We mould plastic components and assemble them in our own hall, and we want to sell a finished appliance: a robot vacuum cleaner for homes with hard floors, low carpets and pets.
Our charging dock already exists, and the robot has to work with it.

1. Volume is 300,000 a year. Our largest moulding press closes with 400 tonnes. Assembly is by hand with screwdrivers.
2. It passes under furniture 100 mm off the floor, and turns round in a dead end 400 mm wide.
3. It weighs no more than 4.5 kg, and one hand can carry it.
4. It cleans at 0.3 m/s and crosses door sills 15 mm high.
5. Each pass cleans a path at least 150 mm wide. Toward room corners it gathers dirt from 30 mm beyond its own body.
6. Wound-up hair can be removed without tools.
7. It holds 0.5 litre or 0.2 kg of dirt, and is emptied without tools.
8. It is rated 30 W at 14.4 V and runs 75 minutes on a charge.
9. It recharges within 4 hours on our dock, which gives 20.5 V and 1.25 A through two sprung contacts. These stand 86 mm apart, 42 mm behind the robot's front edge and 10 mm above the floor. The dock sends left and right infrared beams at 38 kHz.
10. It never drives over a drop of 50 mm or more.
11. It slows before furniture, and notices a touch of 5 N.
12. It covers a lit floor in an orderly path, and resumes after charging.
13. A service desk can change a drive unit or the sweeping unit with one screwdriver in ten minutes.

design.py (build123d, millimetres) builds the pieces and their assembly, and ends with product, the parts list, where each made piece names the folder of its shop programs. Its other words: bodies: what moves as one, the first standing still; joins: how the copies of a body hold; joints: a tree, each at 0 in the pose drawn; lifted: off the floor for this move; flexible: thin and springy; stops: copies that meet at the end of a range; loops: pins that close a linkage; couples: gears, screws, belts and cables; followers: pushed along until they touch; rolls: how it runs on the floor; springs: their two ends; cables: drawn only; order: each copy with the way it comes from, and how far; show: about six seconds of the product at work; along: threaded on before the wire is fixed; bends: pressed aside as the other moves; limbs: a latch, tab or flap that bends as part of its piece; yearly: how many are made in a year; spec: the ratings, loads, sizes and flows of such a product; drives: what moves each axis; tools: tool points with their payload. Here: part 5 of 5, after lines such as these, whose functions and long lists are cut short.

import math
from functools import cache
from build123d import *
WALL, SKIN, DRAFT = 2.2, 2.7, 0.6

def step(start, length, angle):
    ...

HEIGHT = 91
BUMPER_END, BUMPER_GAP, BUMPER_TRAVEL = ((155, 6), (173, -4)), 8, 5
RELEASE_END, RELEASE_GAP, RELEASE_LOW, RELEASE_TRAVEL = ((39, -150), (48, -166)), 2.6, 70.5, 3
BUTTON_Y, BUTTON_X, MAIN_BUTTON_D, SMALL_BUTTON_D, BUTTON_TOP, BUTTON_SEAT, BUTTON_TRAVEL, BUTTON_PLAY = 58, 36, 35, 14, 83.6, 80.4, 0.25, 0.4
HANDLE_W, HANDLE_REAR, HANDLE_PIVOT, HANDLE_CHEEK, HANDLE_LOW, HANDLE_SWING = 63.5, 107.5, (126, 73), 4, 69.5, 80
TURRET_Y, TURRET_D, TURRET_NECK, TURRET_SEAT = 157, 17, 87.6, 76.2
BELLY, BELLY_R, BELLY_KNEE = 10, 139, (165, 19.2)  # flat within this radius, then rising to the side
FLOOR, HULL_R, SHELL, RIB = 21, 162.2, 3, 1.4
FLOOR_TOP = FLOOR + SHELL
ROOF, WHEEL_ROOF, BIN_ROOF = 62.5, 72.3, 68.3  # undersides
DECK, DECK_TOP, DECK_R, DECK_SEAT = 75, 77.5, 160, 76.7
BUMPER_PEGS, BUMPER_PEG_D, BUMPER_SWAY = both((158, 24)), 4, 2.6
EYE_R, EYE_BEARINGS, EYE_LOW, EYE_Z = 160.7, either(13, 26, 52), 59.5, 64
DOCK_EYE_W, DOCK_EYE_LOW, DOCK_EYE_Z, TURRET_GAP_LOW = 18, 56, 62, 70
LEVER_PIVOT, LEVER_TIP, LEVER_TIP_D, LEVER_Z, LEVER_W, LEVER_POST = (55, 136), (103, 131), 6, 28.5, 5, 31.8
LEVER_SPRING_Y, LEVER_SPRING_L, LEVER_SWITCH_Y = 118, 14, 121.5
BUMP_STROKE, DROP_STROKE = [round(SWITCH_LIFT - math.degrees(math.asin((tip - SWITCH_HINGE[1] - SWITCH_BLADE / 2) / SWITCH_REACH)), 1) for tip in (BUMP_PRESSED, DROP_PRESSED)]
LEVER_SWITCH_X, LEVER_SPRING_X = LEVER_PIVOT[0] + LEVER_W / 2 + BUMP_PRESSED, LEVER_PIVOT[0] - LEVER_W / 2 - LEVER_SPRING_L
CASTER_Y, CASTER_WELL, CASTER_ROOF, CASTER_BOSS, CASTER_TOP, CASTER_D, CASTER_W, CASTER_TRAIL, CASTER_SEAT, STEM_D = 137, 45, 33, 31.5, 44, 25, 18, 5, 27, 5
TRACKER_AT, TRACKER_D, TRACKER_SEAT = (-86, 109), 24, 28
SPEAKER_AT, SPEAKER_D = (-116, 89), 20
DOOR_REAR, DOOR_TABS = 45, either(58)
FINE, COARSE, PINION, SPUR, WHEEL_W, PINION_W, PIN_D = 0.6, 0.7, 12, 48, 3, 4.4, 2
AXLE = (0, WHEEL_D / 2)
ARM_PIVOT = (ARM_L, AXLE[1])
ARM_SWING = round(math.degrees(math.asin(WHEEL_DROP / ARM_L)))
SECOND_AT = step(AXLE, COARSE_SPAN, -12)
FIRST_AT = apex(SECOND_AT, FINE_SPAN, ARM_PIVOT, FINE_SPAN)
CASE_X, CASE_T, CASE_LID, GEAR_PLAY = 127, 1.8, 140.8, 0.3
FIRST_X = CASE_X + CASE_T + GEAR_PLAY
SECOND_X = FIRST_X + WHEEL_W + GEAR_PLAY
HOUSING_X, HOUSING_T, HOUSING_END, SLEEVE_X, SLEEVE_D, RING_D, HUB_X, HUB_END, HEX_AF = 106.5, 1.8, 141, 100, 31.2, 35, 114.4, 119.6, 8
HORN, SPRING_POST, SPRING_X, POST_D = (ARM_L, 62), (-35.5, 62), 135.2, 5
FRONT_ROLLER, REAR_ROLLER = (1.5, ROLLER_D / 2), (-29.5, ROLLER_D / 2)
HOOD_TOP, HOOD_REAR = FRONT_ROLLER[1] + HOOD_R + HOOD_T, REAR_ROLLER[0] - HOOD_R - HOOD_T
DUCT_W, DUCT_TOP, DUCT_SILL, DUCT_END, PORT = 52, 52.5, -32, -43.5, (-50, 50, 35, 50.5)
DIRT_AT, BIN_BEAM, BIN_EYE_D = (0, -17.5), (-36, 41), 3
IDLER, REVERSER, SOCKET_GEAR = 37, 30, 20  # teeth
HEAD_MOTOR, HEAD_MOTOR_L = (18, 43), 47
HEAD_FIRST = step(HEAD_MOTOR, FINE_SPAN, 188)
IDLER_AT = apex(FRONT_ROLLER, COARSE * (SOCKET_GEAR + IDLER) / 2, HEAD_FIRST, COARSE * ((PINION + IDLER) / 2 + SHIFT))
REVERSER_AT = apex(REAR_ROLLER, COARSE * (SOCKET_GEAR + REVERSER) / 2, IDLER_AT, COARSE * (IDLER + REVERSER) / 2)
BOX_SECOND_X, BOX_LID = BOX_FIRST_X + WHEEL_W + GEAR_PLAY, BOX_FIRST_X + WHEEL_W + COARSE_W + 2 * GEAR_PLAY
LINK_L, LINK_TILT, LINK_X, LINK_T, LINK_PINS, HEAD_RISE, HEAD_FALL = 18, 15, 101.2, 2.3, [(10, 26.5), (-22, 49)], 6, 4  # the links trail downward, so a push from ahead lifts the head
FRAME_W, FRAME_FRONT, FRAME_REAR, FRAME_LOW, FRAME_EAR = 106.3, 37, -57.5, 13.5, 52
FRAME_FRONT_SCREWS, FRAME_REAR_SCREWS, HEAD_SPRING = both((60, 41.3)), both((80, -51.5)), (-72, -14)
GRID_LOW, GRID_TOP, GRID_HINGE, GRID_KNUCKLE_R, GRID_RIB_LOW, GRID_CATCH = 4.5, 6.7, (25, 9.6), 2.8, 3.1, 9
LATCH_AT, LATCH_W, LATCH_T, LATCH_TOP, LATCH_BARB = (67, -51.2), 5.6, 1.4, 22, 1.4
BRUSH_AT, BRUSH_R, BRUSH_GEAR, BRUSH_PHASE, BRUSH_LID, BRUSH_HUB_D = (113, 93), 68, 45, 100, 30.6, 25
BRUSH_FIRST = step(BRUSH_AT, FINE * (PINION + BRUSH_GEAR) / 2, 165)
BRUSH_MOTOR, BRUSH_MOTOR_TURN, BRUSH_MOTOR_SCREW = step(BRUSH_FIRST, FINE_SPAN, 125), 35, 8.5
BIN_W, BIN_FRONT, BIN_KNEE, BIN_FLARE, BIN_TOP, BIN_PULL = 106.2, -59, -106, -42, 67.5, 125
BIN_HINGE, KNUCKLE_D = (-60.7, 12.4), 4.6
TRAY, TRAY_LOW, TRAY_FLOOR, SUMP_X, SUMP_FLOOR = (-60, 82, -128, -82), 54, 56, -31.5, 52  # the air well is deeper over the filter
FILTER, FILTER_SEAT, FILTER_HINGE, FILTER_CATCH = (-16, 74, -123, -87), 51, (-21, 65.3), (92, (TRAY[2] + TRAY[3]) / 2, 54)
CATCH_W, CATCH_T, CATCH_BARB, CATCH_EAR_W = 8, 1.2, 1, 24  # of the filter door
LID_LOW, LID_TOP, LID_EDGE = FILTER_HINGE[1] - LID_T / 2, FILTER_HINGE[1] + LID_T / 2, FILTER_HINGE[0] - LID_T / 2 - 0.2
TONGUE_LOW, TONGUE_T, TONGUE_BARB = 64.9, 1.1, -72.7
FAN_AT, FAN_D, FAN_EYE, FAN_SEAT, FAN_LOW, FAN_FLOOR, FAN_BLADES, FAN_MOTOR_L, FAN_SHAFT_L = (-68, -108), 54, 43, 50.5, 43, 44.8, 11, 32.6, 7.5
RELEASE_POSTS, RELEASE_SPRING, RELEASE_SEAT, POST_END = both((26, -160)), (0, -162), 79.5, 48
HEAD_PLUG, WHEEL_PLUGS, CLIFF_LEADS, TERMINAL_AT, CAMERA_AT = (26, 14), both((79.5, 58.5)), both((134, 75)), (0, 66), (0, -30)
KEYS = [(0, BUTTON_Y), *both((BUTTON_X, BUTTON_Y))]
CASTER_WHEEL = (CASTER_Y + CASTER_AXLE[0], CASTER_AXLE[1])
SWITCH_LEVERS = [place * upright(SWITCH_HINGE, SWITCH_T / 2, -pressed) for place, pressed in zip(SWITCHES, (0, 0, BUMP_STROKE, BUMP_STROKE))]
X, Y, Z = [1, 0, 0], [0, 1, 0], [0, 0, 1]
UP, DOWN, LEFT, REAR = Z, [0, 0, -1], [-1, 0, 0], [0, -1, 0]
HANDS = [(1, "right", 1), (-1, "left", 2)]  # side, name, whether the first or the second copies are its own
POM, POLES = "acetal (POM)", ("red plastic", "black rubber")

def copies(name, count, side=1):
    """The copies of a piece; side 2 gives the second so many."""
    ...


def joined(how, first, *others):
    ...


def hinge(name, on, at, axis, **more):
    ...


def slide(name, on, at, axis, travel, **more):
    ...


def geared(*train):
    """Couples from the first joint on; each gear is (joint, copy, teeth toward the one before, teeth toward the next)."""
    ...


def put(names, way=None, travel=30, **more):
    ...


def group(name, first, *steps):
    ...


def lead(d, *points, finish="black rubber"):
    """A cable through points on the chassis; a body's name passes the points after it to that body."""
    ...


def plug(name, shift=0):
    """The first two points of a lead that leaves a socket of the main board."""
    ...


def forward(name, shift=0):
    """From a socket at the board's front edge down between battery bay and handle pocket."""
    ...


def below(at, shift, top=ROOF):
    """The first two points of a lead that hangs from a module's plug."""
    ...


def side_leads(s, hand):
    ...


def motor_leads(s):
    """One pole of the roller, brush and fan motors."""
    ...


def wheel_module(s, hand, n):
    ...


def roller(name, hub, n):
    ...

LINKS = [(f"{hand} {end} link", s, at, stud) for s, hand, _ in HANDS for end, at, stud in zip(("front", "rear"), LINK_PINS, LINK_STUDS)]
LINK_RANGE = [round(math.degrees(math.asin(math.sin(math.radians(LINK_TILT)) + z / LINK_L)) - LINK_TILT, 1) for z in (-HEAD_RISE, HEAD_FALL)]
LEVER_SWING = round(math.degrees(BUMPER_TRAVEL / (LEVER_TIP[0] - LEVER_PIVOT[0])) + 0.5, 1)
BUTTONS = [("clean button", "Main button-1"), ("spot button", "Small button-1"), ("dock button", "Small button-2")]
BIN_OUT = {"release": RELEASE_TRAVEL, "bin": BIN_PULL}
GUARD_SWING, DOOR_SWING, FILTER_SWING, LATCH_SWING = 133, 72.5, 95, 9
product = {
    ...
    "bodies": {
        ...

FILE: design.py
        "bin": ["Bin tub-1", "Bin top-1", "Release spring-1", "Filter-1", "Filter gasket-1", "Fan cover-1", "Fan housing-1", "Fan motor-1", *copies("Bin screw", 6), *copies("Bin contact", 2), *copies("Door pin", 2), *copies("Fan screw", 3), *copies("Fan motor screw", 2)],
        "fan": ["Fan motor shaft-1", "Impeller-1"],
        "release": ["Release button-1", *copies("Release screw", 2)],
        "debris door": ["Debris door-1", "Inlet gasket-1", "Door seal-1"],
        "filter door": ["Filter door-1", "Filter door seal-1"],
    },
    "joins": [
        *joined("snap", "Inner top-1", "Faceplate-1", "Control panel-1"),
        *joined("glue", "Control panel-1", "Camera window-1"),
        *joined("glue", "Bumper-1", "Window band-1"),
        *joined("glue", "Turret lens-1", "Turret cap-1", "Beacon receiver-1"),
        *joined("press", "Handle-1", *copies("Handle pin", 2)),
        *joined("press", "Chassis-1", *copies("Spring contact", 2)),
        *[[f"Module connector-{k}", holder, "snap"] for k, holder in enumerate(("Right wheel housing-1", "Left wheel housing-1", "Head frame-1", "Brush case-1"), 1)],
        *joined("snap", "Chassis-1", "Brush socket-1"),
        *joined("clamp", "Chassis-1", *copies("Charging pad", 2)),
        *joined("glue", "Chassis-1", "Speaker-1", "Dock receiver-1"),
        *joined("solder", "Main board-1", "Battery terminal-1", "Camera socket-1", *copies("Module socket", 3), *copies("Key switch", 3)),
        *joined("solder", "Camera board-1", "Camera-1", "Camera plug-1"),
        *joined("press", "Caster housing-1", "Caster stem-1", "Caster axle-1"),  # the housing hangs on the stem's head
        *[join for _, hand, n in HANDS for join in (
            *joined("press", f"{hand.title()} gear case-1", f"Wheel bush-{n}", *copies("Wheel gear pin", 2, n)),
            *joined("press", f"Wheel motor shaft-{n}", f"Motor pinion-{n}", f"Encoder magnet-{n}"),
            *joined("glue", f"Wheel motor-{n}", f"Encoder cap-{n}"),
            *joined("solder", f"Wheel motor-{n}", f"Encoder-{n}"),
            *joined("press", f"Wheel-{n}", f"Tyre-{n}"),
        )],
        *joined("weld", "Cradle-1", "Duct-1"),  # all welds are ultrasonic
        *joined("glue", "Duct-1", "Dirt sensor-1", *copies("Bin eye", 2)),
        *joined("press", "Duct-1", "Duct sleeve-1"),
        *joined("press", "Cradle-1", *copies("Link pin", 2, 2), *copies("Guard pin", 2)),
        *joined("press", "Roller gearbox lid-1", *copies("Link pin", 2)),
        *joined("press", "Roller gearbox-1", *copies("Roller gear pin", 3)),
        *joined("press", "Roller motor shaft-1", "Motor pinion-3"),
        *[join for n, hub, tube in ((1, "Hex hub-1", "Front roller tube-1"), (2, "Square hub-1", "Rear roller tube-1")) for join in (
            *joined("press", f"Roller axle-{n}", hub, f"Idle hub-{n}", *copies("Roller spokes", 3, n)),
            *joined("press", tube, hub, f"Idle hub-{n}"),
        )],
        *joined("weld", "Roller guard-1", *copies("Guard latch", 2)),
        *joined("press", "Brush case-1", "Brush gear pin-1"),
        *joined("press", "Brush motor shaft-1", "Brush pinion-1"),
        *joined("press", "Brush hub-1", "Brush arms-1"),
        *[["Brush arms-1", tuft, "overmould"] for tuft in copies("Brush tuft", 3)],
        *joined("press", "Bin tub-1", *copies("Door pin", 2)),
        *joined("clamp", "Bin top-1", *copies("Bin contact", 2)),
        *joined("weld", "Bin top-1", "Fan cover-1"),
        *joined("glue", "Debris door-1", "Inlet gasket-1", "Door seal-1"),
        *joined("glue", "Bin top-1", "Filter gasket-1"),
        *joined("glue", "Filter door-1", "Filter door seal-1"),
        *joined("press", "Fan motor shaft-1", "Impeller-1"),
    ],

    "joints": [
        *[joint for s, hand, n in HANDS for joint in (
            hinge(f"{hand} arm", "chassis", (s * HOUSING_X, *ARM_PIVOT), X, range=[0, ARM_SWING], lifted=True),
            hinge(f"{hand} wheel", f"{hand} arm", (s * CASE_X, *AXLE), X),
            hinge(f"{hand} second gear", f"{hand} arm", (s * SECOND_X, *SECOND_AT), X),
            hinge(f"{hand} first gear", f"{hand} arm", (s * FIRST_X, *FIRST_AT), X),
            hinge(f"{hand} rotor", f"{hand} arm", (s * CASE_X, *ARM_PIVOT), X),
            hinge(f"{hand} drop switch", "chassis", SWITCH_LEVERS[n - 1].position, LEFT, range=[0, DROP_STROKE + 2]),
            hinge(f"{hand} lever", "chassis", (s * LEVER_PIVOT[0], LEVER_PIVOT[1], LEVER_Z), [0, 0, -s], range=[0, LEVER_SWING]),
            hinge(f"{hand} bumper switch", "chassis", SWITCH_LEVERS[n + 1].position, [0, 0, s], range=[-BUMP_STROKE, 1]),
        )],
        *[hinge(name, "chassis", (s * (FRAME_W - 1), *stud), X, **({} if k else {"range": LINK_RANGE, "lifted": True})) for k, (name, s, _, stud) in enumerate(LINKS)],
        hinge("head", LINKS[0][0], (LINK_X + 1, *LINK_PINS[0]), X),
        *[hinge(name, "head", (BOX_SECOND_X, *at), X) for name, at in (("front roller", FRONT_ROLLER), ("rear roller", REAR_ROLLER), ("idler", IDLER_AT), ("reverser", REVERSER_AT), ("head first gear", HEAD_FIRST), ("head rotor", HEAD_MOTOR))],  # with the guard open the rollers also lift out
        hinge("roller guard", "head", (0, *GRID_HINGE), X, range=[0, GUARD_SWING], lifted=True, after={"right latch": LATCH_SWING, "left latch": LATCH_SWING}, holds_by=["Guard latch-1", "Cradle-1"]),
        *[hinge(name, "chassis", (*at, FLOOR), Z) for name, at in (("side brush", BRUSH_AT), ("brush first gear", BRUSH_FIRST), ("brush rotor", BRUSH_MOTOR))],
        hinge("caster", "chassis", (0, CASTER_Y, CASTER_ROOF), Z),  # it also pulls out for cleaning
        hinge("caster wheel", "caster", (0, *CASTER_WHEEL), X),
        slide("bumper", "chassis", (0, BUMPER_PEGS[0][1], DECK), REAR, BUMPER_TRAVEL),  # it floats, and also sways and twists to work one lever alone
        hinge("handle", "chassis", (0, *HANDLE_PIVOT), LEFT, range=[0, HANDLE_SWING], holds_by="hand"),
        *[slide(name, "chassis", (*at, BUTTON_SEAT), DOWN, BUTTON_TRAVEL) for (name, _), at in zip(BUTTONS, KEYS)],  # each cap lies loose on its switch, with play under the panel
        slide("bin", "chassis", (0, BIN_KNEE, 40), REAR, BIN_PULL, comes_out=True, after={"release": RELEASE_TRAVEL}, holds_by=["Release button-1", "Inner top-1"]),
        slide("release", "bin", (0, RELEASE_POSTS[0][1], BIN_TOP), DOWN, RELEASE_TRAVEL),
        hinge("fan", "bin", (*FAN_AT, FAN_SEAT), Z),
        hinge("debris door", "bin", (0, *BIN_HINGE), LEFT, range=[0, DOOR_SWING], after=BIN_OUT | {"door catch": 5.5}, holds_by=["Debris door-1", "Bin top-1"]),
        hinge("filter door", "bin", (FILTER_HINGE[0], (TRAY[2] + TRAY[3]) / 2, FILTER_HINGE[1]), REAR, range=[0, FILTER_SWING], after=BIN_OUT | {"filter catch": 6}, holds_by=["Filter door-1", "Bin top-1"]),
    ],
    "limbs": [
        *[{"name": f"{hand} latch", "of": f"Guard latch-{n}", "box": [[-LATCH_T, 0, -LATCH_W], [LATCH_T + LATCH_BARB, LATCH_TOP - 3.5, LATCH_W]], "at": [s * LATCH_AT[0], LATCH_AT[1], LATCH_TOP - 3.5], "axis": [0, s, 0], "range": [0, LATCH_SWING]} for s, hand, n in HANDS],
        {"name": "door catch", "of": "Debris door-1", "box": [[-6, -77, TONGUE_LOW - 2], [6, BIN_FRONT - 2.5, BIN_TOP]], "at": [0, BIN_FRONT - 2.5, TONGUE_LOW + TONGUE_T / 2], "axis": LEFT, "range": [0, 5.5]},
        {"name": "filter catch", "of": "Filter door-1", "box": [[FILTER_CATCH[0] - 2, FILTER_CATCH[1] - 5, FILTER_CATCH[2] - 3], [FILTER_CATCH[0] + 2, FILTER_CATCH[1] + 5, LID_LOW - 0.1]], "at": [FILTER_CATCH[0] - CATCH_T / 2, FILTER_CATCH[1], LID_LOW - 0.1], "axis": Y, "range": [0, 6]},
    ],
    "stops": [
        *[{"joint": f"{hand} arm", "at": at, "between": [f"{hand.title()} gear case-1", f"{hand.title()} wheel housing-1"]} for _, hand, _ in HANDS for at in (0, ARM_SWING)],
        *[{"joint": LINKS[0][0], "at": at, "between": ["Link pin-1", "Head frame-1"]} for at in LINK_RANGE],
        *[{"joint": joint, "at": at, "between": pair} for joint, ends, pair in (
            ("bumper", (0,), ["Bumper-1", "Inner top-1"]),
            ("bumper", (BUMPER_TRAVEL,), ["Bumper-1", "Chassis-1"]),
            ("handle", (0, HANDLE_SWING), ["Handle-1", "Inner top-1"]),
            ("roller guard", (GUARD_SWING,), ["Roller guard-1", "Bottom plate-1"]),
            ("release", (0,), ["Release screw-1", "Bin top-1"]),
            ("release", (RELEASE_TRAVEL,), ["Release button-1", "Bin top-1"]),
            ("debris door", (DOOR_SWING,), ["Debris door-1", "Bin tub-1"]),
            ("filter door", (0,), ["Filter door-1", "Bin top-1"]),
            ("filter door", (FILTER_SWING,), ["Filter door-1", "Fan cover-1"]),
        ) for at in ends],
    ],
    "loops": [{"between": [name, "head"], "at": [s * (LINK_X + 1), *at], "axis": X} for name, s, at, _ in LINKS[1:]],
    "couples": [
        *[couple for _, hand, n in HANDS for couple in geared((f"{hand} wheel", f"Wheel gear-{n}", 0, SPUR), (f"{hand} second gear", f"Coarse gear-{n}", PINION, SPUR), (f"{hand} first gear", f"Fine gear-{n}", PINION, SPUR), (f"{hand} rotor", f"Motor pinion-{n}", PINION, 0))],
        *geared(("front roller", "Hex gear-1", 0, SOCKET_GEAR), ("idler", "Idler gear-1", IDLER, IDLER), ("head first gear", "Coarse gear-3", PINION, SPUR), ("head rotor", "Motor pinion-3", PINION, 0)),
        *geared(("idler", "Idler gear-1", 0, IDLER), ("reverser", "Reversing gear-1", REVERSER, REVERSER), ("rear roller", "Square gear-1", SOCKET_GEAR, 0)),
        *geared(("side brush", "Brush gear-1", 0, BRUSH_GEAR), ("brush first gear", "Fine gear-3", PINION, SPUR), ("brush rotor", "Brush pinion-1", PINION, 0)),
    ],
    "followers": [follower for _, hand, n in HANDS for follower in (
        {"joint": f"{hand} lever", "between": [f"Bumper lever-{n}", "Bumper-1"], "toward": -1},
        {"joint": f"{hand} bumper switch", "between": [f"Microswitch lever-{n + 2}", f"Bumper lever-{n}"], "toward": -1},
        {"joint": f"{hand} drop switch", "between": [f"Microswitch lever-{n}", f"{hand.title()} gear case-1"], "toward": -1},
    )],
    "bends": [["Duct sleeve-1", "Head frame-1"]],  # the bellows follows the floating head
    "springs": [
        *[{"copy": f"Wheel spring-{n}", "from": ["chassis", [s * SPRING_X, SPRING_POST[0] - POST_D / 2, SPRING_POST[1]]], "to": [f"{hand} arm", [s * SPRING_X, HORN[0] + POST_D / 2, HORN[1]]]} for s, hand, n in HANDS],
        *[{"copy": f"Lever spring-{n}", "from": ["chassis", [s * LEVER_SPRING_X, LEVER_SPRING_Y, LEVER_Z]], "to": [f"{hand} lever", [s * (LEVER_SPRING_X + LEVER_SPRING_L), LEVER_SPRING_Y, LEVER_Z]]} for s, hand, n in HANDS],
        {"copy": "Head spring-1", "from": ["head", [*HEAD_SPRING, HOOD_TOP]], "to": ["chassis", [*HEAD_SPRING, ROOF - WALL]]},
        {"copy": "Release spring-1", "from": ["bin", [*RELEASE_SPRING, BIN_TOP]], "to": ["release", [*RELEASE_SPRING, RELEASE_SEAT]]},
    ],
    "drives": [
        *[{"joint": f"{hand} wheel", "by": [f"Wheel motor-{n}", f"Wheel motor shaft-{n}"], "rated": 0.35, "peak": 0.67, "speed": 780} for _, hand, n in HANDS],
        {"joint": "front roller", "by": ["Roller motor-1", "Roller motor shaft-1"], "rated": 0.045, "peak": 0.1, "speed": 7200},
        {"joint": "side brush", "by": ["Brush motor-1", "Brush motor shaft-1"], "rated": 0.025, "peak": 0.08, "speed": 2200},
        {"joint": "fan", "by": ["Fan motor-1", "Fan motor shaft-1"], "rated": 0.005, "peak": 0.012, "speed": 84000},
    ],
    "tools": [{"on": "Bin tub-1", "at": [25, -110, BELLY + WALL], "payload_kg": 0.2}],
    "rolls": {"along": Y, "wheels": [["right wheel", "Tyre-1"], ["left wheel", "Tyre-2"], ["caster wheel", "Caster wheel-1"]]},
    # Rails: dock 20.5 V 1.25 A from the charging pads to the charger, which gives the battery 1 A up to 16.8 V by itself; battery 14.4 V 5 A fused, by its
    # terminal on the main board; 5 V 1 A from the step-down converter, which the dock or the battery feeds and which shuts down under 12 V; 3.3 V 0.6 A
    # from a regulator each for the controller, the sensors and the camera board, of which the last two are switched.
    # The motors get 12 V from the battery by pulse width. Wheel motors: a bridge each, limited to 1.7 A; encoders and drop switches: controller inputs;
    # all by the wheel module's plug. Roller motor: a bridge limited to 2 A; dirt sensor: its amplifier; bin eyes: an input; all by the head's plug.
    # Side brush motor: a bridge limited to 0.6 A, fused, by the brush lead and its module's plug. Fan motor: a low-side switch, fused 1.5 A, by the fan
    # lead, the spring contacts and the bin's contacts. The controller senses the current of rollers, side brush and fan. Each module mates as it is dropped in.
    # Side cliff sensors: bay leads. Rear cliff sensors: rear leads. Front cliff and proximity sensors, bumper switches: front leads. Beacon receiver: turret
    # lead, which has a loop so that it is plugged in before the bumper goes on. Dock receiver: homing lead. Floor tracker, speaker: tracker leads.
    # The clean button stops all drives, and so does a wheel that has dropped 26 mm; there are no brakes.
    # A sensor's several cores are drawn as one lead
    "cables": [
        *[cable for s, hand, _ in HANDS for cable in side_leads(s, hand) + motor_leads(s)],
        *[lead(0.8, *below((HEAD_PLUG[0] - 3.5, HEAD_PLUG[1]), -k), (19 - k, 4, 53), "head", (14 + k, -8 - k, DUCT_TOP + 1), (DIRT_AT[0] + 3 + 3.4 * k, DIRT_AT[1], DUCT_TOP + 0.7), finish=pole) for k, pole in enumerate(POLES)],
        lead(1, *forward("turret"), (-6, 112, 48), (-24, 126, 44), (-16, 144, 46), (-2, 147, 60), "bumper", (0, TURRET_Y - 5, 68.8), (0, TURRET_Y, 69.4), (0, TURRET_Y + 1, TURRET_SEAT - 4)),
        lead(1, *forward("homing"), (20, 125, 46), (10, 146, 52), (3, EYE_R - 7, DOCK_EYE_Z - 2)),
        lead(1, *plug("tracker", -1), (-77, 84, 66), (-83, 102, 48), (*TRACKER_AT, TRACKER_SEAT + 4)),
        *[lead(0.8, *plug("tracker", 3.2 + k), (-82, 80 - k, 67), (-104, 85 - k, 48), (SPEAKER_AT[0], SPEAKER_AT[1] + 2 - 4 * k, FLOOR_TOP + 4), finish=pole) for k, pole in enumerate(POLES)],
    ],
    "order": [
        *[task for s, hand, n in HANDS for task in wheel_module(s, hand, n)],
        roller("front roller", "Hex hub-1", 1),
        roller("rear roller", "Square hub-1", 2),
        group("guard", "Roller guard-1", put(copies("Guard latch", 2), UP)),
        group("gearbox", "Roller gearbox-1", put(copies("Roller gear pin", 3), X), put(["Roller motor-1", "Roller motor shaft-1"], LEFT), put(copies("Roller motor screw", 2), X),
              *[put(gear, X) for gear in ("Motor pinion-3", "Coarse gear-3", "Idler gear-1", "Reversing gear-1", "Hex gear-1", "Square gear-1", "Roller gearbox lid-1")], put(copies("Gearbox lid screw", 2), X)),
        group("cradle", "Cradle-1", put("Duct-1", UP), put("Dirt sensor-1", UP), put("Bin eye-1", X, 10), put("Bin eye-2", LEFT, 10), put("@gearbox", X, 60), put(copies("Gearbox screw", 3), X),
              *[put(f"@{end} roller", path=[[-4.6, 0, 0], [0, 0, -40]]) for end in ("front", "rear")], put("@guard", DOWN), put("Guard pin-1", X), put("Guard pin-2", LEFT), put("Head spring-1", UP)),
        group("head", "Head frame-1", *[put(f"Head link-{k + 1}", path=[[-5 * s, 0, 0], [0, 0, -60]]) for k, (_, s, *_) in enumerate(LINKS)], put("@cradle", DOWN, 70), put(copies("Link pin", 2), X), put(copies("Link pin", 2, 2), LEFT), put("Duct sleeve-1", REAR), put("Module connector-3", UP)),
        group("brush motor", "Brush lid-1", put(["Brush motor-1", "Brush motor shaft-1"], UP), put(copies("Brush motor screw", 2), DOWN), put("Brush pinion-1", DOWN)),
        group("brush drive", "Brush case-1", *[put(part, UP) for part in ("Brush gear pin-1", "Brush gear-1", "Fine gear-3", "@brush motor")], put(copies("Brush lid screw", 2), UP, 50), put("Module connector-4", UP, 60)),
        group("brush arms", copies("Brush tuft", 3), put("Brush arms-1", in_place="poured")),
        group("brush", "Brush hub-1", put("@brush arms", UP)),
        group("caster", "Caster housing-1", put("Caster stem-1", DOWN, 50), put("Caster ring-1", UP), put("Caster wheel-1", DOWN), put("Caster axle-1", X, 40)),
        group("fan", "Fan housing-1", put(["Fan motor-1", "Fan motor shaft-1"], DOWN), put(copies("Fan motor screw", 2), UP), put("Impeller-1", UP)),
        group("filter door", "Filter door-1", put("Filter door seal-1", DOWN), put("Fan cover-1", LEFT, 20)),
        group("bin top", "Bin top-1", put("@fan", DOWN, 60), put(copies("Fan screw", 3), DOWN, 60), put(copies("Bin contact", 2), UP), *[put(part, UP) for part in ("Filter gasket-1", "Filter-1", "@filter door", "Release spring-1", "Release button-1")], put(copies("Release screw", 2), DOWN, 60)),
        group("door", "Debris door-1", put("Inlet gasket-1", Y), put("Door seal-1", REAR)),
        group("bin", "Bin tub-1", put("@bin top", UP, 70), put(copies("Bin screw", 6), UP), put("@door", Y), put("Door pin-1", X, 50), put("Door pin-2", LEFT, 50)),
        group("turret", "Turret lens-1", put("Beacon receiver-1", DOWN)),
        group("bumper", "Bumper-1", put("Window band-1", Y, 180), put("@turret", DOWN, 80), put(copies("Turret screw", 2), DOWN, 70), put("Turret cap-1", UP)),
        *[group(f"cliff {k}", f"Cliff housing-{k}", put(f"Cliff sensor-{k}", UP)) for k in range(1, 7)],
        group("board", "Main board-1", put(["Battery terminal-1", *copies("Module socket", 3)], DOWN), put("Camera socket-1", UP), *[put([f"Key switch-{k}", f"Key switch plunger-{k}"], UP) for k in (1, 2, 3)]),
        group("camera", "Camera board-1", put("Camera-1", UP), put("Camera plug-1", DOWN)),
        group("panel", "Control panel-1", put("Camera window-1", UP)),
        put("Chassis-1"),
        *[put(part, DOWN, 60) for part in (copies("Charging pad", 2), "Brush socket-1", "@caster")],
        *[put(f"@cliff {k}", DOWN, 40) for k in range(1, 7)],
        *[put(parts, UP, 70) for parts in ("Speaker-1", "Floor tracker-1", copies("Tracker screw", 2), ["Microswitch-3", "Microswitch lever-3"], ["Microswitch-4", "Microswitch lever-4"], copies("Bumper switch screw", 2))],
        *[put(parts, UP, 70) for parts in (copies("Bumper lever", 2), copies("Lever screw", 2), copies("Lever spring", 2), copies("Proximity sensor", 6), "Dock receiver-1")],
        put(copies("Spring contact", 2), DOWN, 70),
        *[put(parts, UP) for parts in ("Screen-1", "Insulator-1", "@board", copies("Board screw", 9), "Camera guard-1", "@camera", copies("Camera screw", 2))],  # all leads are plugged into the open board now
        group("deck", "Inner top-1", put("Handle-1", UP), put("Handle pin-1", path=[[10, 0, 0], [0, 0, -20]]), put("Handle pin-2", path=[[-10, 0, 0], [0, 0, -20]])),
        *[put(parts, UP) for parts in ("@deck", copies("Deck screw", 14), ["Main button-1", *copies("Small button", 2)], "@panel")],
        put(copies("Pocket screw", 2), path=[[0, 0, 6.7], [0, -10, 0], [0, 0, 30]]),  # they go straight in under the raised handle
        put(["Right corner guard-1", "Left corner guard-1"], UP, 70),
        put(copies("Corner screw", 8), DOWN, 90),
        put("@bumper", UP, 80),
        *[put(parts, DOWN, 90) for parts in ("Bumper strip-1", copies("Strip screw", 10), "@brush drive", copies("Brush case screw", 2), "@right module", "@left module", copies("Module screw", 6), "@head", copies("Frame screw", 4))],
        *[put(parts, DOWN, 70) for parts in ("Bottom plate-1", copies("Plate screw", 2), "@brush", "Brush screw-1", "Battery-1")],
        put("Battery door-1", path=[[0, 4.4, -0.94], [0, 0, -30]], turn={"at": [0, DOOR_REAR, BELLY], "axis": LEFT, "angle": 12}),
        put(copies("Door screw", 2), DOWN),
        put("Faceplate-1", UP),
        put("@bin", REAR, BIN_PULL + 10),
    ],
    "show": [
        {"move": {"clean button": BUTTON_TRAVEL}, "seconds": 0.3},
        {"move": {"clean button": 0}, "light": True, "seconds": 0.3},
        {"move": {"roll": 450, "front roller": -3600, "side brush": 1800, "fan": -7200}, "seconds": 2.5, "steady": True},
        {"move": {"bumper": BUMPER_TRAVEL, "roll": 455}, "seconds": 0.2},
        {"move": {"bumper": 0, "roll": 250, "caster": 180, "front roller": -5400, "side brush": 2700, "fan": -10800}, "seconds": 1.3, "steady": True},
        {"move": {"handle": HANDLE_SWING}, "seconds": 0.8},
        {"move": {"handle": 0}, "seconds": 0.6},
    ],
    "spec": {"size": [None, None, HEIGHT], "grams": 3900, "volts": 14.4, "watts": 30, "run_hours": 1.25, "flows": [{"of": "air", "in": [0, (FRONT_ROLLER[0] + REAR_ROLLER[0]) / 2, HOOD_TOP - 4], "out": [*step(FAN_AT, 42, 245), FAN_FLOOR + 4]}]},
}
